Kick-off: CNC bridge coordinate measuring machine

Contract inspection houses and toolmakers need to check car-body fixtures and press tools near where they are built. Most now send them away and wait weeks. They are small firms and will pay about €150,000, so our works cost must stay near €75,000 without software. We plan 20 machines a year.

What the machine must do:
- Measure over strokes of 2500 mm along, 1200 mm across and 1000 mm upright.
- Carry work of up to 1800 kg, set down by crane or fork truck. One long side must stay open for this. Customers' clamps use M10 screws.
- Carry probe heads with a 14 mm parallel shank, up to 2 kg with the probe.
- Traverse at 400 mm/s level and 300 mm/s upright.
- Keep length error within 6 + L/200 micrometres (L in mm), tested to ISO 10360-2, in a room at 20 ± 2 °C.
- Stop within 60 mm of travel when the stop button is pressed, to IEC 60204-1. Nothing may drop when power or air fails.

What it must fit:
- Floor space of 4.2 x 2.4 m and 4.5 m of clear height. The control cabinet may stand beside it.
- A floor that allows 12 t for the machine, without the work.
- A 230 V single-phase supply at 10 A, and clean, dry air at 6 bar, up to 100 l/min.

We are a machining and sheet-metal shop with a fitting hall. Our press brake bends 1250 mm at most. Tooling for the first year may cost €20,000. Anything that we can't make to measuring-machine accuracy has to be bought finished.

## Design

## What 2.5 metres in a ±2 °C room asks for

At full length the error limit is 6 + 2500/200 = 18.5 µm. Granite grows about 6.5 µm per metre and kelvin, so 2 K moves 2.5 m by 32 µm. Good guides alone can't meet the limit. Each scale therefore gets a temperature sensor on the material it is glued to, the work gets another, and the controller corrects the lengths.

Braking is the load case that sizes the drives and pads. At 2 m/s², 400 mm/s takes 0.4²/(2 × 2) = 40 mm, inside the 60 mm allowed, and leaves 50 ms for relay and amplifiers to react.

## One raised guide and one floating leg

A fixed bridge over a moving table needs 2900 + 2500 = 5400 mm of floor and has to accelerate 1.8 t of work. A gantry on two raised beams adds about 1.5 t, which takes the machine just past 12 t, and it closes the loading side.

A bridge on two tall legs, driven at table height, has its centre of mass about 1.9 m above the drive. With an estimated 218 kg moving, braking takes 436 N and shifts 436 × 1.9/0.88 = 940 N between pads 880 mm apart. On one raised beam at the back the lever is about 0.45 m and the shift 220 N.

I take the raised beam, with an L-shaped bridge. A saddle rides on the beam, and a slim leg under the crossbeam's other end floats on the table. The saddle's two top pads lie on the beam's middle line, so with the leg's pad the bridge stands on three points. If leg and pillars grow unequally, crossbeam and ram turn together and stay square to each other.

## Stone where it stands still, aluminium where it moves

The table is granite, 2900 x 2050 x 500 mm and 8.6 t. At 600 mm the machine would weigh 12.3 t. It has 32 M10 inserts on a 350 mm grid.

The guide beam is granite, 3730 x 220 x 520 mm: the stroke, a 1000 mm saddle and 115 mm at each end. Its outer top pad can stand 830 mm beyond a pillar's middle. With 1050 N there, Pa²(a + L)/3EI gives about 5 µm for E = 50 GPa. That repeats, so the error map removes it.

The two pillars are welded 6 mm steel with 40 mm flanges. Jack screws level them and epoxy grout fills the joint, so neither pillar needs milling flat. This serves the cost aim.

A solid granite crossbeam 200 mm square would weigh 214 kg. The bridge would come to about 385 kg and need 770 N to brake. The crossbeam is instead a hollow triangular aluminium extrusion with 12 mm walls behind its tracks, which are ground and hard anodised.

## Twenty-seven air pads

Rolling guides bring friction and follow the faces they are screwed to. Clean air is at hand, so every slide runs on air pads at 5.5 bar: six in the saddle, one under the leg, eight in the carriage and twelve round the ram. Ball-ended M12 x 1 screws set them, and disc springs preload one side of each opposed set.

With the carriage at the leg, the leg's 80 mm pad bears about 1100 N at rest, and an estimated 1190 N at worst, of some 1380 N that it lifts. In the same place the bridge's mass lies 1.1 m from the belt. Braking then takes 436 × 1.1/0.88 = 545 N off a side pad preloaded with 680 N. It loads the pad at the other end with 1225 N, or an estimated 1320 N when all axes brake. At 5 bar, where the pressure switch starts a stop, an 80 mm pad lifts only about 1250 N. Before release the side pads must be made larger, or the braking gentler.

## Belts, and one drive for three axes

A 25 mm ball screw over the long axis's 3.5 m whirls below 400 rpm. With a 20 mm lead it would need 1200 rpm. Toothed belts suit the length and cost less.

One milled housing serves all three axes. It holds a 48 V servo motor with a spring-applied brake, a 72:14 belt reducer, a shaft in two 6203 bearings and a 20-tooth pulley that moves the belt 100 mm a turn. At 92 % efficiency:

- Long axis: 238 N rated and 476 N peak, against 436 N, or 291 N for a stop in 60 mm.
- Cross axis: 95 and 190 N, against 150 N for 75 kg.
- Upright axis: 190 and 297 N, against about 200 N to hold and brake the loaded ram even without its balance.

At 400 mm/s the motor turns at 1234 rpm.

The brakes make the level motors 50 mm longer. Under a cap like the one at the leg, the cross motor would stand 18 mm through the sheet, so the cap over it reaches 30 mm farther forward.

## Balancing the ram inside itself

The ram is an aluminium tube 75 mm square with 8 mm walls. A counterweight would add about 16 kg to the carriage. A cylinder above the ram would add over a metre of height and pass 4.5 m. So a 25 mm air cylinder hangs inside the ram. Its 412 mm² annulus lifts 152 N at 3.7 bar and 165 N at 4 bar, enough for a 2 kg head. Its rod hangs on wire rope, so that only the pads guide the ram. The motor's 1 N m brake holds 1 × 5.14 × 62.8 = 323 N if the air fails.

## Making twenty sets

A saddle milled from solid starts as a 280 kg block. Sand casting needs only a pattern with its core box, 1° of draft and stock on the milled faces. The carriage is cast too. Plates are laser cut, small blocks milled, and pads turned and lapped. Granite, motors, ball bearings, scales and the probe head are bought. Whether we can grind crossbeam and ram and lap pads accurately enough isn't shown: trial pieces must prove it, or these are bought finished too.

Covers are 1.5 mm aluminium. The ram's cover is nearly 2 m tall, so it is split into lengths of 936 and 1018 mm for the 1250 mm brake. The tray under the crossbeam is two 769 mm lengths.

## Leads, air and the ends of travel

Seven differently coded sockets on one pillar take the cabinet's leads. One chain runs behind the guide beam and a second beside the crossbeam, and a loop enters the ram. A 2 l receiver gives 2 l of free air between 5 and 4 bar. At 50 l/min that lasts 2.4 s, while stopping takes 0.2 s.

A steel dog trips a limit switch 45 mm before each shock absorber. Slowing from 400 to 50 mm/s takes 39 mm.

## Building and reaching it

The order is table, pillars, guide beam, saddle, leg, crossbeam, probe head, then covers. Carriage, ram guide, tower and ram are joined to the crossbeam in our hall and lifted onto saddle and leg with it, on slings beside the tower. In the hall the crossbeam stands on trestles, 1.3 m lower than on the machine, and lowering the ram into it takes about 5 m under the hook. The leg's stud is locked through a port once the crossbeam is level. Readers are set from outside through windows. The short belt strips on the crossbeam lift off for a belt change.

## Against the brief

- **Strokes:** met, 2500 x 1200 x 1000 mm. The long stroke ends 43 mm beyond the table's left edge, so 2457 mm lie over the table.
- **Work, 1800 kg:** met by estimate. The most loaded support bears 60 kN of its 80 kN.
- **Open long side, M10 clamps:** met. The leg can be parked at one end.
- **Probe heads:** met, 14 mm shank and 2 kg.
- **Speed:** met, except in the last 42 mm of each stroke, where outward motion is braked to 50 mm/s.
- **Length error:** to be tested to ISO 10360-2, by laser and step gauge.
- **Stop:** 40 mm by calculation, planned as a category 1 stop of IEC 60204-1, to be tested. If an amplifier fails, resistors alone would stop the level axes in an estimated 80 mm, which misses the target. Both level motors therefore have a spring-applied brake, fed through the amplifier's ready contact so that it falls in at once. I allow it 20 ms, or 8 mm. On the long axis 1.2 N m gives 1.2 × 323 = 388 N and stops 218 kg in 45 + 8 = 53 mm. On the cross axis 0.4 N m gives 129 N and stops 75 kg in 46 + 8 = 54 mm. With the carriage at the leg, 388 N takes 485 N off a side pad's 680 N. Before release the brakes must be tested there, to stop within 60 mm without using up that preload.
- **No drop:** met by the brake, which holds 323 N against the loaded ram's 166 N.
- **Space:** met, about 3.77 x 2.13 x 4.06 m with the chain at its furthest. Lowering the ram and its upper cover from above would take over 6 m and over 5 m, which the customer's room doesn't have. The crossbeam therefore comes with carriage, tower and ram as one piece, whose top passes at 4.35 m when it is lifted on. The upper cover's back is screwed on, so that the cover goes round the tower from front and back.
- **Mass:** met, 10.6 t.
- **Supply:** met by estimate, 1.5 kVA (6.5 A) and 50 l/min at 5.5 bar.
- **Works cost and tooling:** not costed. Both must be worked out before release, against €75,000 and €20,000. The shared drive, grouted pillars, extruded crossbeam and belts serve the first. Patterns and extrusion dies draw on the second.

Weak spots still open: the leg is held only at its top, and 100 N at its foot moves it an estimated 2 mm. Its tube or top joint must be stiffened, or the effect on measuring worked out. The bridge rings on its belt at about 6 Hz, which the controller must damp. The side pads keep little preload in the hardest stop, an estimated 40 N, so larger pads need stronger springs too, unless the braking is eased. The granite track has no bellows and must be wiped.

design.py (build123d, millimetres) builds the pieces and their assembly, and ends with product, the parts list, where each made piece names the folder of its shop programs. Its other words: bodies: what moves as one, the first standing still; joins: how the copies of a body hold; joints: a tree, each at 0 in the pose drawn; stops: copies that meet at the end of a range; couples: gears, screws, belts and cables; cables: drawn only; order: each copy with the way it comes from, and how far; show: about six seconds of the product at work; carries: the load of its use; yearly: how many are made in a year; spec: the ratings, loads, sizes and flows of such a product; drives: what moves each axis; tools: tool points with their payload. Part 1 of 4:

FILE: design.py
"""Half-gantry coordinate measuring machine, strokes 2500 x 1200 x 1000.

The machine's Y axis runs along the guide beam (x here), its X axis along the crossbeam (y here).
"""
import math
from collections import defaultdict
from contextlib import contextmanager

from build123d import *


STROKES = {"Y": (-943, 1557), "X": (-1173, 27), "Z": (-614, 386)}  # the stylus touches the table 1 before Z ends
OVERRUN, END_ZONE = 3, 45  # from a stroke's end, and from the limit switch's trip, to the buffer
RANGES = {a: (low - OVERRUN, high + OVERRUN) for a, (low, high) in STROKES.items()}
SWIVEL_RANGE, TILT_RANGE = (-180, 180), (0, 105)

# ---------------------------------------------------------------- table, pillars, guide beam
TABLE_L, TABLE_W, TABLE_H = 2900, 2050, 500
MOUNT_H, FOOT_GAP = 125, 2  # three isolators and two anti-tilt feet
MOUNTS, FEET = [(-810, 1600), (810, 1600), (0, 450)], [(-810, 450), (810, 450)]
TABLE_Z = MOUNT_H + TABLE_H
INSERT_D, INSERT_H, INSERT_SINK, INSERT_PITCH = 20, 28, 0.5, 350  # M10 clamping grid
INSERTS = [(INSERT_PITCH * (i - 3.5), INSERT_PITCH * (j + 1)) for i in range(8) for j in range(4)]
GUIDE_L, GUIDE_W, GUIDE_H = 3730, 220, 520
GUIDE_X, GUIDE_Y, GUIDE_Z = -120, 1830, 2230  # middle of its top face
GUIDE_BACK = GUIDE_Y + GUIDE_W / 2
PILLAR_PITCH, PILLAR_W, PILLAR_D, PILLAR_T, PILLAR_BEND = 1720, 480, 230, 6, 10
FLANGE_T, FLANGE_LIP = 40, 5
GROUT_T, JACK_L = 3, 50  # each flange is levelled on jack screws and bedded in epoxy grout
PILLAR_H = GUIDE_Z - GUIDE_H - TABLE_Z - 2 * (FLANGE_T + GROUT_T)
HATCH_W, HATCH_H, PANEL_LAP, PANEL_T = 260, 700, 25, 2
POWER, SIGNAL, HEAD_POLES = "4 poles of 20 A and 8 of 2 A", "26 poles of 2 A", "17 poles of 2 A"
# Place, insert and angle of the coding key: no plug fits another's socket.
SOCKETS = {"Y": ((-90, -260), POWER, 80), "X": ((-60, -315), POWER, 120), "Z": ((-30, -260), POWER, 160), "Bridge": ((0, -315), SIGNAL, 200),
           "Carriage": ((30, -260), SIGNAL, 240), "Base": ((60, -315), SIGNAL, 280), "Probe": ((90, -260), HEAD_POLES, 320)}
GLANDS = [(-70, 290), (0, 290), (70, 290)]
STOP_BUTTON, AIR_UNIT, AIR_LEAD, WORK_LEAD, WORK_SENSOR = (70, 130), (0, -60), (-90, 40), (105, 60), (105, 210)
RECEIVER_AT, RECEIVER_D, RECEIVER_L, RECEIVER_RISE, RECEIVER_FOOT = (-202, 175), 102, 300, 57, 3
END_T, END_FRONT, END_BACK, END_RISE = 12, -115, 205, 50

# ---------------------------------------------------------------- air bearings
AIR_GAP = 0.03  # 0.006 on the lapped tracks
PADS = {"Air pad 80": (80, 20, 7), "Air pad 70": (70, 14, 5), "Air pad 50": (50, 14, 5), "Air pad 32": (32, 14, 5)}  # across, high, port
PAD_ROOM, PAD_WALL = 17.5, 15  # track to housing, and its wall, in carriage and ram guide
SPRING_D, SPRING_PLAY = 16, 0.2  # DIN 2093 disc springs, and their clearance in a guiding bore
SEAT_D, SEAT_H, SEAT_CONE, BALL_D = SPRING_D + SPRING_PLAY, 6, 4, 8
JET_D, JET_H, JET_BORE = 2.8, 2, 0.15
PORT_FLAT = 0.7  # milled off a pad's rim: the sealing face of its port, ISO 16030 M5
# At 5.5 bar and a gap of 0.004 the pads lift 1380, 1080, 580 and 250 N.
AIR_RING, AIR_GROOVE = 0.8, 0.06  # of the pad's diameter; deep as lapped, or 0.01 less: deeper grooves store air and make the pad hammer
# DIN 2093: thick, free, fitted; they press with 680, 240 and 130 N.
SPRINGS = {"A16": (0.9, 1.25, 1.08), "B16": (0.6, 1.05, 0.88), "C16": (0.4, 0.9, 0.65)}
STUD_D, STUD_PITCH, STUD_L, STUD_NOSE, STUD_KEY = 12, 1, 35, 6, 5
BALL_LIFT = BALL_D / 2 * (math.sqrt(2) - 1)  # of the ball over the point of a 90 degree seat

# ---------------------------------------------------------------- saddle
SADDLE_X, DRAFT = -427, 1
GATE_X, GATE_PAD_L, GATE_PAD_H, GATE_CUT = -150, 90, 20, 2  # milled where the casting's gate was
SADDLE_L, SADDLE_W, SADDLE_DROP, SADDLE_TOP = 1000, 314, 140, 46
SADDLE_ROOM, SADDLE_WALL, Y_PAD_X, Y_PAD_Z = 23.5, 20, 440, -50
HUMP_L, HUMP_Y0, HUMP_Y1, HUMP_WALL, SEAT_T = 360, 1690, 1884, 20, 25
DOWEL_D, DOWEL_SLOT = 8, 3  # ISO 2338
APRON_L, APRON_Y, APRON_DROP, LID_Z, LID_DROP, LID_SPLIT = 1146, 1640, 265, 2330, 95, 1860
LID_L, LID_BACK, LID_SPACER = 1012, 2050, 55
SHEET, BEND = 1.5, 2

# ---------------------------------------------------------------- crossbeam, leg, caps; u, v from the beam's axis
CROSS_X, CROSS_Z, CROSS_Y0, CROSS_Y1 = -320, 2520, 45, 1890
CROSS_L = CROSS_Y1 - CROSS_Y0
CROSS_FACE, CROSS_CORNER, CROSS_WALL, CROSS_BOLT = 75, 137, 12, 124
FRONT, REAR, UNDER = 150, 30, 270  # where its three faces look
CHANNEL_W, CHANNEL_D = 56, 36
STRIP_W, STRIP_T, STRIP_SLOT = 45, 3, 16
LEG_W, LEG_D, LEG_T, LEG_Y, LEG_Z0, LEG_Z1 = 180, 90, 4, 50, TABLE_Z + 27.5, 2350
LEG_BLOCK_D, LEG_BLOCK_H = LEG_Y + LEG_D / 2 - CROSS_Y0, CROSS_Z - CROSS_FACE - LEG_Z1
LEG_FLANGE_W, LEG_FLANGE_T, LEG_FLANGE_R, LEG_FLANGE_EDGE = 234, 15, 7.5, 12  # of the leg block, under the crossbeam
LEG_RIM = 8  # of the leg's head, over the tube's end
LEG_PORT_W, LEG_PORT_H, LEG_LAP, LEG_AIR = 100, 80, 12, (72, 0)
SOLE_GAP, PLUG_PLAY = 4, 3  # under the foot; of the plugs in the extruded bore
CAP_Y0, CAP_Y1, FAR_T, FAR_Y1 = 10, 100, 15, 2050
CAP_BACK, CAP_TOP, CAP_BOTTOM, CAP_RIDGE, CAP_TOE = 315, 243, -180, 25, -289
CAP_NOSE_R, CAP_HEEL_R, CAP_R = 120, 80, 14
FAR_OUT = 30  # the far cap reaches farther forward than the near one, over the X motor's brake
TRAY_Y0, TRAY_L, TRAY_T, TRAY_V = CAP_Y1 + 2, 769, 2, -150  # in two lengths for the brake
TRAY = [(-125, -116), (-65, TRAY_V), (250, TRAY_V), (295, -110), (295, -40)]
HANGER_T = 15

# ---------------------------------------------------------------- carriage, tower, ram
RAM_X, RAM_Y, RAM_W, RAM_Z0 = -550, 1443, 75, 1415
RAM_L, RAM_T, RAM_R, RAM_FOOT_H, RAM_TOP_H = 1995, 8, 12, 55, 50
RAM_BOLTS, FOOT_GRIP, TOP_BORE = 60, 35, 56
HEAD_SOCKET_Z, HEAD_WAY, HEAD_PLUG_L, HEAD_LEAD_Z = 25, 19, 30, -36  # behind the ram
RAM_Z1 = RAM_Z0 + RAM_FOOT_H + RAM_L + RAM_TOP_H
SHANK_D, SHANK_L, KEY_Z, KEY_L, KEY_D = 14, 42, 30, 82, 13
RING_L, RING_FACE, RING_CORNER, RING_VOID, RING_TOP = 260, 108.5, 163, 147, 180
X_PAD_Y, X_PAD_S, X_REAR_S, X_UNDER_S, NOSE_V = 112, 84, 77, 45, -86
BOX_W = RAM_W + 2 * (PAD_ROOM + PAD_WALL)
RING_NOSE = RAM_X + BOX_W / 2 - CROSS_X
COLLAR_Z, COLLAR_T, DECK_Z, DECK_T = 2100, 10, CROSS_Z + RING_TOP, 15
BOX_H, DECK_TOP = DECK_Z - COLLAR_Z - COLLAR_T, DECK_Z + DECK_T
Z_PAD_Z, Z_PAD_S, Z_READER_Z = (2165, 2645), 20.5, 2405
COVER_W, COVER_FRONT, TOWER_BACK, DECK_BACK, COVER_BACK = 300, -86, 98, 348, 420  # inside, from the ram's axis
SHOULDER_Z, SHOULDER_DROP, SKIRT_Z, HOOD_TOP = 3036, 146, (2680, 2560, 2415), 4055
POST_W, POSTS, TOP_Z = 20, [(0, 110), (-70, -100), (82, 110), (82, -20)], 4025
SKIN_Z0, SKIN_Z1, SKIN_ROWS, SKIN_STAGGER = DECK_TOP + 150, TOP_Z - 5, range(2900, 4000, 360), 20
FLAG_T, FLAG_WAY, CYLINDER_L, ROD_L, ROD_D, ROD_THREAD, NOSE_M, NOSE_L = 6, 22, 1120, 1150, 10, 22, 22, 22  # ISO 6432, bore 25
SLEEVE_D, SLEEVE_L, SLEEVE_BORE, ROD_Z, WIRE_D, WIRE_GRIP, WIRE_STUD = 30, 100, 16, 3876, 2, 16, 40
WIRE_L = TOP_Z + END_T + 12 - ROD_Z
HEAD_NECK, HEAD_W, HEAD_H, TILT_DROP, KNUCKLE_L, PROBE_L, STYLUS_L = 12, 58, 60, 85, 32, 38, 20
TIP_Z = RAM_Z0 - TILT_DROP - KNUCKLE_L - PROBE_L - STYLUS_L

# ---------------------------------------------------------------- drives: HTD 5M, NEMA 23 faces
PITCH, PITCH_LINE, BELT_BACK = 5, 0.57, 1.7
GROOVE_DEPTH, GROOVE_MOUTH, GROOVE_FLOOR, GROOVE_R, TOOTH_R = 2.15, 3.5, 2.8, 1.5, 0.48
PINION_TEETH, WHEEL_TEETH, PULLEY_TEETH = 14, 72, 20
PINION_D, WHEEL_D, PULLEY_D = (round(n * PITCH / math.pi - 2 * PITCH_LINE, 1) for n in (PINION_TEETH, WHEEL_TEETH, PULLEY_TEETH))
BELT_W, WIDE_W, REDUCER_W, REDUCER_Z, CENTRES = 15, 25, 9, 7.5, 107.4
WIDTHS = {"Y": WIDE_W, "X": BELT_W, "Z": BELT_W}
HOUSING_H, SHELF_T, AXIS_H, FOOT_T, FOOT_W, COLUMN_W, SHOULDER, RING_LAND = 50, 8, 67, 15, 104, 60, 3, 35
MOTOR_W, MOTOR_PILOT, MOTOR_HOLES, MOTOR_SLOT = 57, 38.1, 47.14, 3
MOTORS = {"Y": (190, 0.8, 1.6, 2400), "X": (150, 0.32, 0.64, 1600), "Z": (177, 0.64, 1, 2150)}  # long, N m rated and peak, grams
BRAKES = {"Y": 1.2, "X": 0.4, "Z": 1}  # N m; more on Y or X would use up the pads' preload
BIG_BEARING, SMALL_BEARING = (17, 40, 12, 24.4), (8, 22, 7, 12.5)  # 6203, 608: bore, outside, wide, inner ring
SHAFT_D, SHAFT_Z0, SHAFT_Z1, SHAFT_COLLAR, SLIP, TIGHT = 12, -83, 23, 21, 0.03, 0.01
PULLEY_Z, WHEEL_Z = -HOUSING_H - 3, 1  # the shaft's shoulders
PULLEY_FLANGE, PULLEY_LIP, BELT_PLAY, PULLEY_HUB, WHEEL_HUB = 36, 1.5, 2, 26, 40
FEATHER_W, FEATHER_L, FEATHER_FLOOR, KEYWAY_TOP, SET_SCREW_END = 4, 18, 3.5, 7.8, 5  # DIN 6885 A on a shaft of 12
FORK_ROOM, FORK_L, FORK_REACH, AXLES = 8, 55, 70, {BELT_W: 32, WIDE_W: 45}
CLAMP_L, CLAMP_EDGE, CLAMP_BACK, CLAMP_LID, CLAMP_TEETH, CLAMP_GROOVE = 90, 7.5, 8, 6, 16, 3.8
LINK_L, LINK_T, LINK_REACH = 50, 10, 32
GUARD_T, GUARD_REACH, GUARD_ROOM, GUARD_EAR = 2.5, 205, 25, 4  # ISO 13857: 200 to the nip from the short slots of 30 beside the strands
Y_PULLEY_X, Y_BELT_Y = -1830, GUIDE_BACK + AXIS_H
Y_BELT_Z = GUIDE_Z - SADDLE_DROP - LINK_T - WIDE_W / 2 - CLAMP_EDGE
X_PULLEY_Y, X_BELT_SINK = CROSS_Y1 + FAR_T + AXIS_H, CHANNEL_D / 2
Z_BELT_X, Z_BELT_Y = 58, -(RAM_W / 2 + LINK_T + BELT_W / 2 + CLAMP_EDGE)
SPANS = {"Y": GUIDE_X + GUIDE_L / 2 - FORK_REACH - Y_PULLEY_X,
         "X": X_PULLEY_Y - CROSS_Y0 - FORK_REACH,
         "Z": TOP_Z - FORK_REACH - DECK_TOP - AXIS_H}

# ---------------------------------------------------------------- scales, stops, chains, boards
SCALES = {"Y": (2560, 10), "X": (1260, 6), "Z": (1060, 6)}
SCALE_T, Y_SCALE_Z, Y_READER_X = 0.2, -117, 50
MARK_L, MARK_W, MARK_T, MARK_PAST, HOME = 20, 2, 0.1, 1, 60  # limit marks past a stroke's ends, reference mark inside it
READER_L, READER_H, RIDE, X_SCALE_S = 44, 15.2, 0.8, -65
CARRIER_L, CARRIER_W, CARRIER_T, CARRIER_X, CARRIER_BOSS, PACKER_T = 108, 32, 8, -10, 20, 10
WINDOW_L, WINDOW_W, WINDOW_R, SEAT_RIM, READER_WAY = 72, 40, 7.5, 6, -37
SENSOR_L, SENSOR_W, SENSOR_H = 20, 12, 5
STOP_L, STOP_W, STOP_H, STOP_RISE, STOP_SIDE, BUFFER_L = 40, 56, 40, 28, 15, 26
BUFFER_M, BUFFER_STROKE, BUFFER_NOSE, BUFFER_TAIL = 14, 12, 9, -60
SWITCH_L, SWITCH_W, SWITCH_H, SWITCH_SPOT, SWITCH_SIDE, SWITCH_STEP, SWITCH_GRIP = 32, 12, 7, 5, -21, 5, 4
DOG_L, DOG_W, DOG_RISE = END_ZONE + BUFFER_L + SWITCH_SPOT, 20, SWITCH_STEP + SWITCH_H + 2
Y_STOP_Z = -30
CHAIN_T, CHAIN_RISE, Y_CHAIN_Y, Y_CHAIN_Z, Y_CHAIN_R, Y_LOOP_X = 26, 16, 2090, 2250, 85, 887
X_CHAIN_X, X_CHAIN_Y, X_LOOP_Y, Y_CHAIN_X = -105, 1500, 850, -150
TROUGH_X0, TROUGH_L, TROUGH_W, TROUGH_T, TROUGH_BRACKETS = -200, 1930, 70, 3, (100, 850, 1600)
BRACKET_T, BRACKET_KNEE, BRACKET_FOOT = 5, 1980, 1880
ARM_U, ARM_W, ARM_H, ARM_L = 275, 50, 20, 215
BOARD_L, BOARD_W, BOARD_T, BOARD_RISE = 90, 60, 1.6, 8
BOARD_PLUGS = {"J1": (-24, 19), "J2": (11, 19), "J3": (-16, -20), "J4": (16, -20),
               **{f"J{5 + k}": (13 * k - 19, 2) for k in range(5)}}
PLUG_H = 7  # keyed JST XH headers
CLIP_RISE, SMALL_CLIP_RISE, CLIP_X, CLIP_Z, WAY_D = 21, 14, range(-1700, 1500, 450), (3000, 3400), 30
HOSE_D, TUBE_D, CABLE_D, PROBE_LEAD_D, LEAD_D, LANE = 8, 4, 6, 5, 4, 7
LOOM_Y, LOOM_Z, RISER_X, PILLAR_RUN = GUIDE_BACK + CLIP_RISE, 1800, -260, 1860
Z_LOOP_X, Z_LOOP_TOP, Z_LOOP_LOW, Z_LOOP_R = -62, 3450, 3150, 42
TEE_FOOT, Y_FEED_X, X_FEED_Y, Z_FEED_Z, Z_PORT_D, Z_PORT_RUN = 8.5, -140, 35, 2535, 25, 40
# Air tubes over their tracks: inside saddle and carriage, outside the ram guide
Y_FEED_H, X_FEED_H, Z_FEED_H = SADDLE_ROOM - TEE_FOOT, PAD_ROOM - TEE_FOOT, PAD_ROOM + PAD_WALL + TEE_FOOT
MANIFOLD_L, MANIFOLD_W, MANIFOLD_H, OUTLETS = 80, 30, 20, (-18, 0, 18)

# ---------------------------------------------------------------- checking fixture on the table
FIXTURE_AT, FIXTURE_TURN, FIXTURE_L, FIXTURE_W = (-1000, 630), 5, 860, 540
TUBE, UPRIGHT_H, CASTOR_H, CASTOR_PLATE, FIXTURE_T = 35, 110, 142, 8, 10
CASTORS = [(150, 35, 0), (680, 35, 0), (170, 505, 0), (680, 505, 0), (-10, 460, 150)]
BLOCKS = [(x, y) for x in (40, FIXTURE_L - 40) for y in (45, FIXTURE_W - 45)]
TALL_POSTS, SHORT_POSTS = [(250, 130), (375, 240), (660, 115)], [(250, 430), (430, 135), (745, 405), (710, 310)]
TALL_PINS, SHORT_PINS = [(55, 300), (605, 270)], [(155, 95)]
TALL, SHORT = 135, 105

G18 = 9.728
THREADS = {2: 0.4, 3: 0.5, 4: 0.7, 5: 0.8, 6: 1, 8: 1.25, G18: 0.907, 10: 1.5, STUD_D: STUD_PITCH, BUFFER_M: 1.5, 16: 2, NOSE_M: 1.5, 24: 3}
CLEAR = {3: 3.4, 4: 4.5, 5: 5.5, 6: 6.6, 8: 9, 10: 11, 16: 17.5}
X, Y, Z = Vector(1, 0, 0), Vector(0, 1, 0), Vector(0, 0, 1)
UP, DOWN = (Align.CENTER, Align.CENTER, Align.MIN), (Align.CENTER, Align.CENTER, Align.MAX)
CUT = Mode.SUBTRACT
FLIP = Rot(180, 0, 0)


# ================================================================ features
def at(x, y, z, out=Z, along=None):
    """A place on a face: z points out of it."""
    return Location(Plane((x, y, z), x_dir=along or (Y if abs(out.X) > 0.99 else X), z_dir=out))


def grid(dx, dy, z=0):
    """Two or four places, dx by dy apart."""
    return [Pos(x, y, z) for x in sorted({-dx / 2, dx / 2}) for y in sorted({-dy / 2, dy / 2})]


def on(frames, places):
    """The places on one frame, or on each of several."""
    return [f * p for f in (frames if isinstance(frames, list) else [frames]) for p in places]


def lift(places, height):
    return [p * Pos(0, 0, height) for p in places]


def seen(frame, places):
    """Places of the machine in the coordinates of the piece that stands at frame."""
    return on(frame.inverse(), places)


def slab(x0, x1, y0, y1, z0, z1, r=0, mode=Mode.ADD):
    prism(outline([(x0, y0, r), (x1, y0, r), (x1, y1, r), (x0, y1, r)]), z0, z1, mode)


def block(length, width, z0, z1, r=0, mode=Mode.ADD):
    slab(-length / 2, length / 2, -width / 2, width / 2, z0, z1, r, mode)


def prism(face, z0, z1, mode=Mode.ADD, taper=0):
    face = Pos(0, 0, z0) * (face if (face.normal_at().Z > 0) == (z1 > z0) else -face)
    extrude(face, abs(z1 - z0), taper=taper, mode=mode)


def rod(d, z0, z1, places=(Pos(),), mode=Mode.ADD):
    with Locations(*lift(places, z0)):
        Cylinder(d / 2, z1 - z0, align=UP, mode=mode)


def turned(points):
    """Revolves a half section, given as (diameter, z), about z."""
    revolve(Plane.XZ * outline([(d / 2, z) for d, z in points]), Axis.Z)


def drilled(places, d, depth, point=False):
    rod(d, -depth, 0, places, CUT)
    if point:
        with Locations(*lift(places, -depth)):
            Cone(0, d / 2, d / 2 / math.tan(math.radians(59)), align=DOWN, mode=CUT)


def tapped(places, m, depth):
    """Blind threads, drilled three pitches deeper."""
    drilled(places, round(m - THREADS[m] + 0.001, 1), depth + 3 * THREADS[m], point=True)
    drilled(places, m, depth)


def sunk(places, d):
    """90 degree countersinks and lead-ins, d across."""
    with Locations(*places):
        Cone(0, d / 2, d / 2, align=DOWN, mode=CUT)


def spot_faced(places, d):
    rod(d, 0, 6, places, CUT)


def outline(corners):
    """A face from its corners (x, y) or (x, y, radius)."""
    points, ends, edges = [Vector(c[0], c[1]) for c in corners], [], []
    for i, (p, c) in enumerate(zip(points, corners)):
        r = c[2] if len(c) > 2 else 0
        a, b = (points[i - 1] - p).normalized(), (points[(i + 1) % len(points)] - p).normalized()
        half = math.radians(a.get_angle(b)) / 2
        reach = r / math.tan(half)
        ends.append((p + a * reach, p + (a + b).normalized() * (r / math.sin(half) - r) if r else None, p + b * reach))
    for i, (start, middle, end) in enumerate(ends):
        edges.append(Edge.make_line(ends[i - 1][2], start))
        if middle is not None:
            edges.append(Edge.make_three_point_arc(start, middle, end))
    return Face(Wire(edges))


def folded(path, t=SHEET, bend=BEND):
    """Section of a bent sheet. The metal lies left of the path; a third number is that corner's inside radius."""
    points = [Vector(p[0], p[1]) for p in path]
    lefts = [Z.cross(b - a).normalized() for a, b in zip(points, points[1:])]
    near, far = [], []
    for i, p in enumerate(points):
        a, b = lefts[max(i - 1, 0)], lefts[min(i, len(lefts) - 1)]
        q, r, turn = p + (a + b) * (t / (1 + a.dot(b))), (*path[i], bend)[2], a.cross(b).Z
        radii = (0, 0) if abs(turn) < 1e-9 else (r + t, r) if turn > 0 else (r, r + t)
        near.append((p.X, p.Y, radii[0]))
        far.append((q.X, q.Y, radii[1]))
    return outline(near + far[::-1])


def polar(r, angle, side=0):
    c, s = math.cos(math.radians(angle)), math.sin(math.radians(angle))
    return r * c - side * s, r * s + side * c


def hexagon(across_flats):
    return outline([polar(across_flats / math.sqrt(3), a) for a in range(0, 360, 60)])


def blunt(face, corner, angle, r):
    """The two points of a triangle's blunt corner that looks toward angle."""
    half = (2 * face - corner) / math.sqrt(3)
    return [(*polar(corner, angle, -half), r), (*polar(corner, angle, half), r)]


def triangle(face, corner, r, channel=None):
    """Section of the crossbeam's kind; channel (wide, floor) is sunk in its front face."""
    notch = []
    if channel:
        half, floor = channel[0] / 2, channel[1]
        notch = [(*polar(h, FRONT, s), r) for h, s in ((face, -half), (floor, -half), (floor, half), (face, half))]
    return outline(blunt(face, corner, 90, r) + notch + blunt(face, corner, 210, r) + blunt(face, corner, 330, r))


def thread_list(places, d, depth, pitch=None, male=False):
    return [{"male": male, "d": d, "pitch": pitch or THREADS[d], "from": p.position, "to": (p * Pos(0, 0, -depth)).position} for p in places]


# ================================================================ frames and hole patterns
def cross(y):
    """Across the crossbeam at y: u to the right, v up, z toward the leg."""
    return at(CROSS_X, y, CROSS_Z, -Y)


def track(angle, y, s=0, height=0):
    """On a face of the crossbeam, s beside its middle line; x runs toward the saddle."""
    (u, v), (nu, nv) = polar(CROSS_FACE + height, angle, s), polar(1, angle)
    return at(CROSS_X + u, y, CROSS_Z + v, Vector(nu, 0, nv), Y)


def level(z):
    """On the ram's axis."""
    return Pos(RAM_X, RAM_Y, z)


def flank(out, z, s=0):
    """On a face of the ram; x runs upward."""
    return level(z) * at(*(out * RAM_W / 2), out, Z) * Pos(0, s, 0)


TABLE, GUIDE, SADDLE = Pos(0, 0, TABLE_Z), Pos(GUIDE_X, GUIDE_Y, GUIDE_Z), Pos(SADDLE_X, GUIDE_Y, GUIDE_Z)
PILLARS = [Pos(GUIDE_X + s * PILLAR_PITCH / 2, GUIDE_Y, TABLE_Z + GROUT_T) for s in (-1, 1)]
FLANGES = [Pos(0, 0, FLANGE_T) * FLIP, Pos(0, 0, FLANGE_T + PILLAR_H)]
PILLAR_BACK = at(0, PILLAR_D / 2, FLANGE_T + PILLAR_H / 2, Y, -X)
PANEL = PILLARS[0] * PILLAR_BACK
RECEIVER = PANEL * Pos(*RECEIVER_AT, 0)
GUIDE_ENDS = [GUIDE * at(-GUIDE_L / 2 - END_T, 0, 0, X), GUIDE * at(GUIDE_L / 2, 0, 0, X)]
LID = Pos(SADDLE_X, LID_SPLIT, LID_Z)
SEAT = Pos(CROSS_X, (HUMP_Y0 + HUMP_Y1) / 2, CROSS_Z - CROSS_FACE - SEAT_T)
NEAR, FAR, RING = cross(CROSS_Y0), cross(CROSS_Y1 + FAR_T), cross(RAM_Y)
LEG, LEG_HEAD = Pos(CROSS_X, LEG_Y, LEG_Z0), Pos(CROSS_X, LEG_Y, LEG_Z1)
LEG_FOOT = Pos(CROSS_X, LEG_Y, TABLE_Z + SADDLE_ROOM + SADDLE_WALL)
LEG_BLOCK = Pos(CROSS_X, CROSS_Y0 + LEG_BLOCK_D / 2, LEG_Z1)
TRAYS = [cross(TRAY_Y0 + TRAY_L), cross(TRAY_Y0 + 2 * TRAY_L)]
HANGERS = [cross(TRAY_Y0 + HANGER_T / 2), cross(TRAY_Y0 + 2 * TRAY_L - HANGER_T / 2)]
BOX, DECK, TOP, RAM = level(COLLAR_Z + COLLAR_T), level(DECK_Z), level(TOP_Z), level(RAM_Z0 + RAM_FOOT_H)
TROUGH = Pos(TROUGH_X0, Y_CHAIN_Y, Y_CHAIN_Z - CHAIN_RISE - TROUGH_T)
BRACKETS = [Pos(x, GUIDE_BACK, BRACKET_FOOT) for x in TROUGH_BRACKETS]
ARM = Pos(CROSS_X + ARM_U, CROSS_Y1 + FAR_T, Y_CHAIN_Z + 2 * Y_CHAIN_R - CHAIN_RISE)
FIXTURE = Pos(*FIXTURE_AT, TABLE_Z + CASTOR_H + CASTOR_PLATE) * Rot(0, 0, FIXTURE_TURN)
FIXTURE_TOP = FIXTURE * Pos(0, 0, 2 * TUBE + UPRIGHT_H + FIXTURE_T)

# A belt's frame: at its drive pulley, x toward the idler, z toward the link.
BELTS = {"Y": Pos(Y_PULLEY_X, Y_BELT_Y, Y_BELT_Z),
         "X": track(FRONT, X_PULLEY_Y, 0, -X_BELT_SINK) * Rot(0, 0, 180),
         "Z": level(DECK_TOP + AXIS_H) * at(Z_BELT_X, Z_BELT_Y, 0, Y, Z)}
BELT_Z = {a: PULLEY_Z - PULLEY_LIP - (WIDTHS[a] + BELT_PLAY) / 2 for a in BELTS}
DRIVES = {a: BELTS[a] * Pos(0, 0, BELT_Z[a]) * FLIP * Rot(0, 0, turn) for a, turn in (("Y", 180), ("X", 90), ("Z", -90))}
IDLERS = {a: BELTS[a] * Pos(SPANS[a], 0, 0) for a in BELTS}
CLAMPS = {"Y": BELTS["Y"] * Pos(SADDLE_X - Y_PULLEY_X, 0, 0),
          "X": BELTS["X"] * Pos(X_PULLEY_Y - RAM_Y, 0, 0),
          "Z": BELTS["Z"] * Pos(RAM_Z1 - RAM_TOP_H / 2 - DECK_TOP - AXIS_H, 0, 0)}
LINKS = {a: CLAMPS[a] * Pos(0, 0, WIDTHS[a] / 2 + CLAMP_EDGE) for a in BELTS}
READERS = {"Y": SADDLE * at(Y_READER_X, -GUIDE_W / 2, Y_SCALE_Z, -Y), "X": track(UNDER, RAM_Y, X_SCALE_S), "Z": flank(Y, Z_READER_Z)}
READER_SEATS = {"Y": SADDLE_ROOM + SADDLE_WALL, "X": PAD_ROOM + PAD_WALL, "Z": PAD_ROOM + PAD_WALL}
TAPES = {a: READERS[a] * Pos(way * sum(STROKES[a]) / 2, 0, 0) for a, way in (("Y", 1), ("X", 1), ("Z", -1))}
# Behind each scale, on the stone or metal that it grows with; the lead leaves along x.
SENSORS = {"Y": at(GUIDE_X - PILLAR_W, GUIDE_BACK, LOOM_Z + 100, Y, -Z), "X": track(UNDER, RAM_Y, X_SCALE_S, -CROSS_WALL) * FLIP,
           "Z": flank(Y, RAM_Z0 + 600) * Pos(0, 0, -RAM_T) * FLIP}
# A stop's frame: where the slide meets its buffer, x toward the slide.
SADDLE_END = SADDLE_L / 2 - 1.5
STOPS = {"Y": [at(SADDLE_X + y - s * SADDLE_END, GUIDE_BACK, GUIDE_Z + Y_STOP_Z, Y, X * s) for y, s in zip(RANGES["Y"], (1, -1))],
         "X": [track(REAR, RAM_Y + x - s * RING_L / 2) * Rot(0, 0, 90 - 90 * s) for x, s in zip(RANGES["X"], (1, -1))],
         "Z": [level(RAM_Z1 + z + t) * at(0, POSTS[0][1] - POST_W / 2, 0, -Y, Z * s) for z, t, s in zip(RANGES["Z"], (0, FLAG_T), (1, -1))]}
STOP_BLOCKS = {a: on(STOPS[a], [Pos(-BUFFER_L - STOP_L / 2, 0, 0)]) for a in STOPS}
SWITCH = Pos((STOP_L - SWITCH_L) / 2, SWITCH_SIDE, SWITCH_STEP)
# A dog stands on each end of a slide; on the saddle it leans with the draft.
DOGS = {a: [stop * Pos(abs(end), SWITCH_SIDE, 0) for stop, end in zip(STOPS[a], RANGES[a])] for a in "XZ"}
DOGS["Y"] = [SADDLE * at(-s * SADDLE_L / 2, GUIDE_W / 2, -SADDLE_DROP, Y, X * s) * Rot(0, 0, s * DRAFT)
             * Pos(0, SWITCH_SIDE - s * (SADDLE_DROP + Y_STOP_Z), 0) for s in (1, -1)]
HEAD_SOCKET = flank(Y, RAM_Z0 + HEAD_SOCKET_Z)
LEG_PORT = at(0, LEG_D / 2, 0, Y, -X)
CHAIN_ENDS = [Pos(Y_CHAIN_X, Y_CHAIN_Y, Y_CHAIN_Z - CHAIN_RISE), ARM * Pos(0, Y_CHAIN_Y - CROSS_Y1 - FAR_T, 0),
              at(X_CHAIN_X, X_CHAIN_Y, CROSS_Z + TRAY_V + TRAY_T, Z, Y), at(X_CHAIN_X, RAM_Y + 60, DECK_Z, -Z, Y)]
BOARDS = [PANEL * at(-20, 140, 0, -Z, Y), FAR * at(215, 150, 0, -Z), level(DECK_TOP) * at(275, 90, 0, Z, Y)]
MANIFOLDS = [FAR * at(215, 20, 0, -Z), level(DECK_TOP) * at(318, -13, 0, Z, Y)]
REGULATOR = level(DECK_TOP) * Pos(265, -100, 0)

PILLAR_BOLTS, PILLAR_JACKS = grid(340, 120), grid(280, 170)
RECEIVER_SCREWS, RECEIVER_PORTS = grid(0, RECEIVER_L + 30), [at(0, s * RECEIVER_L / 2, RECEIVER_RISE, Y * s) for s in (-1, 1)]
PANEL_SCREWS = [Pos(s * (HATCH_W + PANEL_LAP) / 2, y, 0) for s in (-1, 1) for y in (-330, 0, 330)]
AIR_UNIT_SCREWS, REGULATOR_SCREWS = on(FLIP, grid(100, 0)), on(FLIP, grid(0, 30))
END_SCREWS = [on(GUIDE * at(s * GUIDE_L / 2, 0, -GUIDE_H / 2, X * s), grid(140, 400)) for s in (-1, 1)]
BRACKET_SCREWS = [at(0, 0, z, Y) for z in (20, 60)]
TROUGH_SCREWS = on([TROUGH * Pos(x - TROUGH_X0, 0, 0) for x in TROUGH_BRACKETS], grid(26, 0))
FOOT_SCREWS = on(at(0, -AXIS_H, -29, Y), grid(FOOT_W - 18, 24))
RETAINER_SCREWS = [at(*polar(25, a), -HOUSING_H, -Z) for a in (30, 150, 270)]
GUARD_SCREWS = [at(x, MOTOR_W / 2 + 4, z, Y) for x, z in ((22, -HOUSING_H / 2), (118, -SHELF_T / 2))]
EAR_SCREWS = on(at(FORK_REACH, -20, 0, -X), grid(50, 74))
MOTOR_SCREWS = grid(MOTOR_HOLES, MOTOR_HOLES)
PULL_SCREWS, PUSH_SCREW = on(at(FORK_REACH + END_T, 0, 0, X), grid(0, 21)), [at(FORK_REACH + END_T, 0, 0, X)]
LID_SCREWS = {w: on(at(0, PULLEY_D / 2, 0, Y), grid(24, w + 8) + grid(72, w + 8)) for w in (BELT_W, WIDE_W)}
CLAMP_SCREWS, LINK_SCREWS = grid(20, 0), on(at(0, -LINK_REACH, LINK_T, -Z), grid(26, 0))
READER_SCREWS, STOP_SCREWS, CHAIN_SCREWS = grid(24, 0), grid(20, 0), on(FLIP, grid(0, 38))
CARRIER_PULLS, CARRIER_JACKS = (on(Pos(CARRIER_X, 0, 0), grid(CARRIER_L - 18, across)) for across in (0, 20))
SWITCH_SCREWS = on(Pos(-5, 0, 0), grid(12, 0))
DOG_SCREWS = {a: on(at(0, 0, rise, -X), grid(10, 0)) for a, rise in (("Y", 33), ("X", 26), ("Z", 33))}
BOARD_SCREWS, MANIFOLD_SCREWS = grid(BOARD_L - 10, BOARD_W - 10), on(Pos(0, -14, 0), grid(50, 0))
MANIFOLD_ENDS = [at(s * MANIFOLD_L / 2, 0, MANIFOLD_H / 2, X * s) for s in (-1, 1)]
MANIFOLD_PORTS = [Pos(x, 0, MANIFOLD_H) for x in OUTLETS]
LID_SPACERS = [Pos(SADDLE_X + x, y, LID_Z - SHEET - LID_SPACER) for y in (1720, 1790, 1890, 1945) for x in (-470, 470)]
HUMP_SCREWS, HUMP_DOWELS = on(SEAT, grid(292, 120)), on(SEAT, grid(292, 0))
SEAT_SCREWS = on(SEAT * at(0, 0, SEAT_T, -Z), grid(150, 140) + grid(150, 0))
CORNER_SCREWS = [Pos(*polar(CROSS_BOLT, a), 0) for a in (90, 210, 330)]
FAR_SCREWS = on(on(cross(CROSS_Y1), CORNER_SCREWS), [FLIP])
# The short strips lift off for a change of belt
STRIP_RUNS = {"Long strip": (CROSS_Y0, RAM_Y, (-660, -220, 220, 660)), "Short strip": (RAM_Y, CROSS_Y1, (-180, 180))}
STRIPS = {name: [track(FRONT, (y0 + y1) / 2, s * (STRIP_SLOT + STRIP_W) / 2) * Rot(0, 0, 90 - 90 * s) for s in (1, -1)]
          for name, (y0, y1, _) in STRIP_RUNS.items()}
STRIP_SCREWS = {name: [Pos(x, 14, 0) for x in xs] for name, (_, _, xs) in STRIP_RUNS.items()}
PLUG_SCREWS = on(at(0, LEG_D / 2, -8, Y), grid(144, 0))
PORT_SCREWS = on(Pos(0, LEG_PORT_H - 25, 0), grid(LEG_PORT_W + LEG_LAP, 50))
BLOCK_BOLTS, BLOCK_SCREWS = on(LEG_BLOCK, grid(130, 0)), on(LEG_BLOCK * at(0, -LEG_BLOCK_D / 2, LEG_BLOCK_H / 2, -Y), grid(70, 50))
LEG_FLANGE_SCREWS = on(LEG_BLOCK * at(0, LEG_BLOCK_D / 2 - LEG_FLANGE_EDGE, LEG_BLOCK_H, -Z), grid(LEG_FLANGE_W - 2 * LEG_FLANGE_EDGE, 0))
HANGER_SCREWS = [at(u, -CROSS_FACE, 0, -Y) for u in (-25, 75)]
TRAY_SCREWS = [at(u, TRAY_V + TRAY_T, 0, -Y) for u in (-45, 90, 150)]
CAP_SCREWS = [at(90, CAP_TOP, 0, Y), at(250, CAP_TOP, 0, Y), at(CAP_BACK, 170, 0, X), at(CAP_BACK, -50, 0, X)]
ARM_SCREWS = on(ARM * at(0, 0, -ARM_H / 2, -Y), grid(26, 0))
NOSE_SCREWS = on(RING * at(RING_NOSE, NOSE_V, 0, -X), grid(0, 70))
RIDGE_SCREWS = on(RING * at(0, RING_TOP, 0, Y), grid(0, 180) + [Pos()])
BOX_SCREWS = grid(BOX_W - PAD_WALL - 2, BOX_W - PAD_WALL - 2)
POST_SCREWS = [Pos(x, y, 0) for x, y in POSTS]
POST_PLACES = [level(DECK_TOP) * p * Rot(0, 0, turn) for p, turn in zip(POST_SCREWS, (0, 180, 0, 0))]
POST_SIDE = [at(0, POST_W / 2, z - DECK_TOP, Y) for z in SKIN_ROWS]
POST_BACK = [at(POST_W / 2, 0, z - SKIN_STAGGER - DECK_TOP, X) for z in SKIN_ROWS]
SKIN_SCREWS = {"Tower front": on(POST_PLACES[1], POST_BACK) + on(POST_PLACES[0:3:2], POST_SIDE),
               "Tower back": on(POST_PLACES[1], POST_SIDE) + on(POST_PLACES[2:], POST_BACK)}
RAM_SCREWS = on(FLIP, grid(RAM_BOLTS, RAM_BOLTS))
FLAG_SCREWS = [Pos(i * RAM_BOLTS / 2, j * RAM_BOLTS / 2, 0) for i, j in ((-1, -1), (-1, 1), (1, 1))]
FLAG_WAYS = [*grid(0, 2 * FLAG_WAY), Pos(-FLAG_WAY, 0, 0)]
SADDLE_WAY, DECK_WAYS, FAR_WAY, BEAM_WAY = (-200, 1935), [(45, 92), (275, -10)], (X_CHAIN_X - CROSS_X, Y_CHAIN_Z + 2 * Y_CHAIN_R - CROSS_Z), (72, -45)
X_FEED = track(REAR, RAM_Y + X_FEED_Y, X_PAD_S + 26, PAD_ROOM + PAD_WALL)


def cover_screws(side, z, xs):
    return [level(z) * at(x, side * COVER_W / 2, 0, Y * side) for x in xs]


COLLAR_EDGE = {s: cover_screws(s, COLLAR_Z + COLLAR_T / 2, (-50, 70)) for s in (-1, 1)}
DECK_EDGE = {s: cover_screws(s, DECK_Z + DECK_T / 2, (-50, 100, 300)) for s in (-1, 1)}
TOP_EDGE = [p for s in (-1, 1) for p in cover_screws(s, TOP_Z + END_T / 2, (-50, 70))]
HOOD_LUG = 14
HOOD_LUGS = [level(SHOULDER_Z + 40) * at(TOWER_BACK, s * (COVER_W - HOOD_LUG) / 2, 0, X) for s in (-1, 1)]
HOOD_SCREWS = on(level(TOP_Z + END_T / 2) * at(TOWER_BACK, 0, 0, X), grid(160, 0)) + HOOD_LUGS
CHIN_SCREWS = on(level(COLLAR_Z + COLLAR_T / 2) * at(TOWER_BACK, 0, 0, X), grid(200, 0))


def pair(middle, spread):
    """Two pads along the travel, their ports toward each other."""
    return [middle * Pos(-spread, 0, 0), middle * Pos(spread, 0, 0) * Rot(0, 0, 180)]


# Pairs of pads: kind, places, the disc spring that preloads them.
# Least and most load on a pad, with all axes braking at 2 m/s2: leg 540 to 1190 N, top of the guide beam 230 to 1050, its sides 40 to 1320.
Y_PADS = [("Air pad 80", pair(SADDLE * p, Y_PAD_X), spring)
          for p, spring in ((Pos(), None), (at(0, -GUIDE_W / 2, Y_PAD_Z, -Y), None), (at(0, GUIDE_W / 2, Y_PAD_Z, Y), "A16"))]
# The rear and lower rows stand off centre against the overhung ram. Rear pads: 620 N at rest, 800 braking; front pads: 310, and 40 to 550.
X_PADS = [("Air pad 70" if a == REAR else "Air pad 50", pair(track(a, RAM_Y, s), X_PAD_Y), spring)
          for a, s, spring in ((FRONT, -X_PAD_S, None), (FRONT, X_PAD_S, None), (REAR, X_REAR_S, None), (UNDER, X_UNDER_S, "B16"))]
Z_PADS = [("Air pad 32" if s else "Air pad 50", pair(flank(out, sum(Z_PAD_Z) / 2, s * Z_PAD_S), (Z_PAD_Z[1] - Z_PAD_Z[0]) / 2), spring)
          for out, s, spring in ((-X, 0, None), (X, 0, "B16"), (Y, -1, None), (Y, 1, None), (-Y, -1, "C16"), (-Y, 1, "C16"))]


def branches(pairs, runs, height, ends):
    """Where a feed meets each pair's tube: a cross, or at a feed's end a tee, turned toward it."""
    return [("Tube tee" if k in ends else "Tube cross", places[0] * Pos(run, 0, height) * Rot(0, 0, ends.get(k, 0)))
            for k, ((_, places, _), run) in enumerate(zip(pairs, runs))]


Y_BRANCHES = branches(Y_PADS, [Y_FEED_X - SADDLE_X + Y_PAD_X] * 3, Y_FEED_H, {1: 0, 2: 180})
X_BRANCHES = branches(X_PADS, [X_PAD_Y + X_FEED_Y] * 4, X_FEED_H, {0: 0})
Z_BRANCHES = [(name, p * Rot(0, 180, 0)) for name, p in branches(Z_PADS, [Z_FEED_Z - Z_PAD_Z[0]] * 6, Z_FEED_H, {0: 0, 5: 180})]
Z_PORTS = on([p * at(0, 0, TEE_FOOT, -Z) for _, p in Z_BRANCHES], grid(2 * Z_PORT_RUN, 0))
Y_STUDS = seen(SADDLE, lift([p for _, places, _ in Y_PADS for p in places], SADDLE_ROOM + SADDLE_WALL))
X_STUDS = seen(RING, lift([p for _, places, _ in X_PADS for p in places], PAD_ROOM + PAD_WALL))
Z_STUDS = seen(BOX, lift([p for _, places, _ in Z_PADS for p in places], PAD_ROOM + PAD_WALL))


# ================================================================ base
TABLE_THREADS = [(seen(TABLE, on(lift(PILLARS, -GROUT_T), PILLAR_BOLTS)), 16, 40), ([at(x, y, -TABLE_H, -Z) for x, y in MOUNTS + FEET], 24, 60)]
GUIDE_THREADS = [(seen(GUIDE, on(on(lift(PILLARS, PILLAR_H + 2 * FLANGE_T + GROUT_T), [FLIP]), PILLAR_BOLTS)), 16, 40),
                 (seen(GUIDE, END_SCREWS[0] + END_SCREWS[1] + on(BRACKETS, BRACKET_SCREWS)), 8, 22),
                 (seen(GUIDE, on(DRIVES["Y"], FOOT_SCREWS) + on(STOP_BLOCKS["Y"], STOP_SCREWS)), 6, 16)]


def make_table():
    """Lapped granite from the stone works, with its structural inserts bonded in."""
    with BuildPart() as p:
        slab(-TABLE_L / 2, TABLE_L / 2, 0, TABLE_W, -TABLE_H, 0)
        chamfer(p.edges(), 3)
        drilled([Pos(x, y, 0) for x, y in INSERTS], INSERT_D + 0.06, INSERT_H + INSERT_SINK)
        for holes in TABLE_THREADS:
            drilled(*holes)
    return p.part


def make_guide_beam():
    with BuildPart() as p:
        block(GUIDE_L, GUIDE_W, -GUIDE_H, 0)
        chamfer(p.edges().filter_by(Axis.X), 3)
        for holes in GUIDE_THREADS:
            drilled(*holes)
    return p.part


def make_table_insert():
    """The grooves key it into the resin."""
    with BuildPart() as p:
        grooves = [q for z in (-20, -11) for q in ((INSERT_D, z), (INSERT_D - 2, z), (INSERT_D - 2, z + 3), (INSERT_D, z + 3))]
        turned([(0, -INSERT_H), (INSERT_D, -INSERT_H), *grooves, (INSERT_D, -0.5), (INSERT_D - 1, 0), (0, 0)])
        tapped([Pos()], 10, 18)
    return p.part


def make_rating_plate():
    with BuildPart() as p:
        block(65, 50, 0, 1, 3)
    return p.part


def make_pillar_shell():
    w, d = PILLAR_W / 2, PILLAR_D / 2
    with BuildPart() as p:
        prism(folded([(-w, d), (-w, -d), (w, -d), (w, d)], PILLAR_T, PILLAR_BEND), 0, PILLAR_H)
    return p.part


def make_pillar_back():
    """The hatch gives way to the flange bolts and jack screws"""
    with BuildPart() as p:
        block(PILLAR_W - 2 * PILLAR_T, PILLAR_H, -PILLAR_T, 0)
        block(HATCH_W, HATCH_H, -PILLAR_T, 0, 20, CUT)
        drilled(PANEL_SCREWS + seen(PANEL, on(RECEIVER, RECEIVER_SCREWS)), 5, PILLAR_T)
    return p.part


def pillar_plate(t, jack):
    with BuildPart() as p:
        block(PILLAR_W + 2 * FLANGE_LIP, PILLAR_D + 2 * FLANGE_LIP, 0, t, 12)
        block(240, 120, 0, t, 30, CUT)
        drilled(lift(PILLAR_BOLTS, t), CLEAR[16], t)
        drilled(lift(PILLAR_JACKS, t), jack, t)
    return p.part


def make_pillar_flange():
    return pillar_plate(FLANGE_T, 10)


def make_grout_bed():
    """Injected between flange and stone, 1 to 5 thick as the weldment falls, so that the bolts bend neither"""
    return pillar_plate(GROUT_T, CLEAR[10])


def make_hatch_lid():
    with BuildPart() as p:
        block(HATCH_W + 2 * PANEL_LAP, HATCH_H + 2 * PANEL_LAP, 0, PANEL_T, 10)
        drilled(lift(PANEL_SCREWS, PANEL_T), CLEAR[5], PANEL_T)
    return p.part


def make_service_panel():
    """Carries the sockets to the control cabinet, the stop button and the air unit"""
    lid = make_hatch_lid()
    with BuildPart() as p:
        add(lid)
        drilled([Pos(x, y, PANEL_T) for x, y in [*(spot for spot, _, _ in SOCKETS.values()), *GLANDS]], 25.5, PANEL_T)
        drilled([Pos(*spot, PANEL_T) for spot in (AIR_LEAD, WORK_LEAD)], 12.5, PANEL_T)
        drilled([Pos(*STOP_BUTTON, PANEL_T)], 22.5, PANEL_T)  # IEC 60947-5-1 D22
        drilled(on(Pos(*AIR_UNIT, 0), AIR_UNIT_SCREWS), CLEAR[5], PANEL_T)
        drilled(seen(PANEL, on(BOARDS[0], BOARD_SCREWS)), CLEAR[3], PANEL_T)
    return p.part


def make_left_end_plate():
    with BuildPart() as p:
        slab(END_FRONT, END_BACK, -GUIDE_H, END_RISE, 0, END_T, 6)
        drilled(lift(seen(GUIDE_ENDS[1], END_SCREWS[1]), END_T), CLEAR[8], END_T)
    return p.part


def tensioner_holes(frame, axis):
    """Two screws pull the idler's fork and one pushes it."""
    drilled(seen(frame, on(IDLERS[axis], PULL_SCREWS)), CLEAR[5], END_T)
    drilled(seen(frame, on(IDLERS[axis], PUSH_SCREW)), 6, END_T)


def make_right_end_plate():
    plate = make_left_end_plate()
    with BuildPart() as p:
        add(plate)
        tensioner_holes(GUIDE_ENDS[1], "Y")
        tapped(seen(GUIDE_ENDS[1], on(IDLERS["Y"], EAR_SCREWS)), 4, 7.5)
    return p.part


def make_chain_trough():
    with BuildPart() as p:
        slab(0, TROUGH_L, -TROUGH_W / 2, TROUGH_W / 2, 0, 25)
        slab(0, TROUGH_L, TROUGH_T - TROUGH_W / 2, TROUGH_W / 2 - TROUGH_T, TROUGH_T, 25, mode=CUT)
        drilled(lift(seen(TROUGH, TROUGH_SCREWS), TROUGH_T), CLEAR[5], TROUGH_T)
        drilled(lift(seen(TROUGH, on(CHAIN_ENDS[0], CHAIN_SCREWS)), TROUGH_T), CLEAR[4], TROUGH_T)
    return p.part


def make_trough_bracket():
    """Reaches under the Y belt and up behind the saddle"""
    knee, top, middle = BRACKET_KNEE - BRACKET_FOOT, TROUGH.position.Z - BRACKET_FOOT, Y_CHAIN_Y - GUIDE_BACK
    path = [(middle + 35, top), (middle - 30, top), (middle - 30, knee), (0, knee), (0, 0)]
    with BuildPart() as p:
        extrude(Plane.YZ * folded(path, BRACKET_T, 5), 25, both=True)
        drilled(lift(BRACKET_SCREWS, BRACKET_T), CLEAR[8], BRACKET_T)
        drilled(seen(BRACKETS[0], TROUGH_SCREWS[:2]), 5, BRACKET_T)
    return p.part


# ================================================================ air bearings
def pad_port(kind):
    d, _, port = PADS[kind]
    return at(d / 2 - PORT_FLAT, 0, port, X)


def air_pad(kind):
    """Air enters at the M5 port and passes the jet; four spokes and a ring groove spread it over the lapped face."""
    d, h, port = PADS[kind]
    ring, vee = AIR_RING * d / 2, outline([(-AIR_GROOVE - 1, -1), (AIR_GROOVE + 1, -1), (0, AIR_GROOVE)])
    with BuildPart() as p:
        turned([(0, 0), (d - 1, 0), (d, 0.5), (d, h - 1), (d - 2, h), (0, h)])
        drilled([Pos(0, 0, h)], SEAT_D, SEAT_H)
        slab(d / 2 - PORT_FLAT, d, -d / 2, d / 2, 0, h, mode=CUT)
        drilled([pad_port(kind)], 4.2 if h > 15 else 2.5, d / 2 - PORT_FLAT + 2, point=True)
        tapped([pad_port(kind)], 5, 6)
        drilled([FLIP], JET_D, port, point=True)
        revolve(Plane.XZ * Pos(ring, 0) * vee, Axis.Z, mode=CUT)
        for plane in (Plane.XZ, Plane.YZ):
            extrude(Rot(0, 0, 45) * (plane * vee), ring, both=True, mode=CUT)
    return p.part


def make_air_pad_80():
    return air_pad("Air pad 80")


def make_air_pad_70():
    return air_pad("Air pad 70")


def make_air_pad_50():
    return air_pad("Air pad 50")


def make_air_pad_32():
    return air_pad("Air pad 32")


def make_ball_seat():
    d = SEAT_D - 0.06
    with BuildPart() as p:
        turned([(0, 0), (d - 1, 0), (d, 0.5), (d, SEAT_H), (2 * SEAT_CONE, SEAT_H), (0, SEAT_H - SEAT_CONE)])
    return p.part

def key_socket(z):
    drilled([Pos(0, 0, z)], STUD_KEY - 0.1, 7, point=True)
    prism(hexagon(STUD_KEY), z - 5, z, CUT)


def make_ball_stud():
    """M12 x 1; the pad rocks on its ball."""
    r = BALL_D / 2
    with BuildPart() as p:
        with BuildSketch(Plane.XZ):
            with BuildLine():
                CenterArc((0, r), r, -90, 90)
                Polyline((r, r), (r, STUD_NOSE), (STUD_D / 2, STUD_NOSE + 2), (STUD_D / 2, STUD_L - 1), (STUD_D / 2 - 1, STUD_L), (0, STUD_L), (0, 0))
            make_face()
        revolve(axis=Axis.Z)
        key_socket(STUD_L)
    return p.part


def make_manifold():
    """G1/8 in and out, three M5 outlets."""
    with BuildPart() as p:
        slab(-MANIFOLD_L / 2, MANIFOLD_L / 2, 10 - MANIFOLD_W, 10, 0, MANIFOLD_H)
        drilled(MANIFOLD_ENDS[:1], 8.8, MANIFOLD_L)
        drilled(MANIFOLD_ENDS, G18, 9)
        drilled(MANIFOLD_PORTS, 5, MANIFOLD_H / 2)
        drilled(lift(MANIFOLD_SCREWS, MANIFOLD_H), CLEAR[5], MANIFOLD_H)
    return p.part


# ================================================================ scale readers
def reader_cuts(axis):
    """Outlines of a carrier's milled seat and of its window; on the saddle both are open below."""
    below = 20 * (axis == "Y")
    return [outline([(CARRIER_X + x, y, WINDOW_R) for x, y in ((-a, -b - below), (a, -b - below), (a, b), (-a, b))])
            for a, b in ((CARRIER_L / 2 + SEAT_RIM, CARRIER_W / 2 + SEAT_RIM), (WINDOW_L / 2, WINDOW_W / 2))]


def reader_seat(axis, frame):
    return frame.inverse() * READERS[axis] * Pos(0, 0, READER_SEATS[axis])


def reader_window(axis, frame, wall):
    place, (seat, window) = reader_seat(axis, frame), reader_cuts(axis)
    extrude(place * seat, 6, mode=CUT)
    extrude(place * window, -wall, mode=CUT)
    drilled(on(place, CARRIER_PULLS), 4, wall)


def make_reader_carrier():
    """Holds the reader in through its window. Four jack screws against two pulling screws set ride height (2 each way), pitch and roll."""
    x0, x1, half, notch = CARRIER_X - CARRIER_L / 2, CARRIER_X + CARRIER_L / 2, CARRIER_W / 2, 6
    top = CARRIER_BOSS + CARRIER_T
    with BuildPart() as p:
        prism(outline([(x0, -half, 3), (READER_WAY - notch, -half), (READER_WAY - notch, 3, 5.5), (READER_WAY + notch, 3, 5.5),
                       (READER_WAY + notch, -half), (x1, -half, 3), (x1, half, 3), (x0, half, 3)]), CARRIER_BOSS, top)
        block(36, 20, 0, CARRIER_BOSS, 3)
        drilled(lift(READER_SCREWS, top), CLEAR[3], top)
        drilled(lift(CARRIER_PULLS, top), CLEAR[5], CARRIER_T)  # play for yaw
        drilled(lift(CARRIER_JACKS, top), 4, CARRIER_T)
    return p.part


def make_reader_packer():
    """Makes up for the saddle's thicker wall and pads."""
    with BuildPart() as p:
        block(36, 20, 0, PACKER_T, 3)
        drilled(lift(READER_SCREWS, PACKER_T), CLEAR[3], PACKER_T)
    return p.part


# ================================================================ saddle
def make_saddle():
    """A sand-cast channel over the guide beam, with a hollow hump for the crossbeam"""
    with BuildPart() as p:
        add(saddle_body())
        add(saddle_core(), mode=CUT)
        slab(GATE_X - GATE_PAD_L / 2, GATE_X + GATE_PAD_L / 2, -SADDLE_W, GATE_CUT - SADDLE_W / 2, -SADDLE_DROP, GATE_PAD_H - SADDLE_DROP, 9, CUT)
        spot_faced(Y_STUDS, 28)
        drilled(Y_STUDS, STUD_D, SADDLE_WALL)
        spot_faced(seen(SADDLE, LID_SPACERS), 13)
        tapped(seen(SADDLE, LID_SPACERS), 5, 10)
        drilled(seen(SADDLE, HUMP_SCREWS), 10, HUMP_WALL + 1)
        drilled(seen(SADDLE, HUMP_DOWELS), DOWEL_D, HUMP_WALL + 1)
        reader_window("Y", SADDLE, SADDLE_WALL)
        tapped(seen(SADDLE, on(DOGS["Y"], DOG_SCREWS["Y"])), 3, 8)
        tapped(seen(SADDLE, on(LINKS["Y"], LINK_SCREWS)), 6, 14)
        drilled(seen(SADDLE, [Pos(*SADDLE_WAY, GUIDE_Z + SADDLE_TOP)]), 25, SADDLE_TOP)
    return p.part


def saddle_body(stock=0):
    """The casting's outside, drafted from its lower edge; stock lies on the hump."""
    x, y, z = seen(SADDLE, [SEAT])[0].position
    with BuildPart() as p:
        with BuildSketch(Plane.XY.offset(-SADDLE_DROP)):
            RectangleRounded(SADDLE_L, SADDLE_W, 8)
        extrude(amount=SADDLE_DROP + SADDLE_TOP, taper=DRAFT)
        with BuildSketch(Plane((x, y, SADDLE_TOP))):
            RectangleRounded(HUMP_L + 5, HUMP_Y1 - HUMP_Y0 + 5, 15)
        extrude(amount=z + stock - SADDLE_TOP, taper=DRAFT)
        fillet([e for e in p.edges() if abs(e.center().Z - SADDLE_TOP) < 0.01], 4)
    return p.part


def saddle_core(past=1):
    """The room for beam and pads, and the hump's hollow."""
    x, y, z = seen(SADDLE, [SEAT])[0].position
    half, low = GUIDE_W / 2 + SADDLE_ROOM, -SADDLE_DROP - past
    with BuildPart() as p:
        with Locations((x, y, 0)):
            Box(HUMP_L - 2 * HUMP_WALL, HUMP_Y1 - HUMP_Y0 - 2 * HUMP_WALL, z - HUMP_WALL, align=UP)
        fillet(p.edges(), 6)
        extrude(Plane.YZ * outline([(-half, low), (half, low), (half, SADDLE_ROOM, 8), (-half, SADDLE_ROOM, 8)]), SADDLE_L / 2 + past, both=True)
    return p.part


def saddle_lid(length, edge, drop, spacers):
    """A pan with a flap at each end and one along its edge; it is notched for the hump."""
    half, way = length / 2, math.copysign(1, edge)
    across = [(0, 0), (edge, 0), (edge, -drop)]
    with BuildPart() as p:
        extrude(Plane.XZ * folded([(half, -LID_DROP), (half, 0), (-half, 0), (-half, -LID_DROP)]), abs(edge) - 5, dir=Y * way)
        extrude(Plane.YZ * folded(across if way < 0 else across[::-1]), half - 5, both=True)
        x = CROSS_X - SADDLE_X
        slab(x - HUMP_L / 2 - 5, x + HUMP_L / 2 + 5, HUMP_Y0 - LID_SPLIT - 5, HUMP_Y1 - LID_SPLIT + 5, -SHEET, 0, 15, CUT)
        drilled(lift(seen(LID, spacers), LID_SPACER + SHEET), CLEAR[5], SHEET)
    return p.part


def make_saddle_apron():
    return saddle_lid(APRON_L, APRON_Y - LID_SPLIT, APRON_DROP, LID_SPACERS[:4])


def make_saddle_rear_cover():
    lid = saddle_lid(LID_L, LID_BACK - LID_SPLIT, APRON_DROP + 25, LID_SPACERS[4:])
    x, y = SADDLE_WAY[0] - SADDLE_X, SADDLE_WAY[1] - LID_SPLIT
    with BuildPart() as p:
        add(lid)
        slab(x - 20, x + 20, 0, y + 20, -SHEET, 0, 15, CUT)
    return p.part
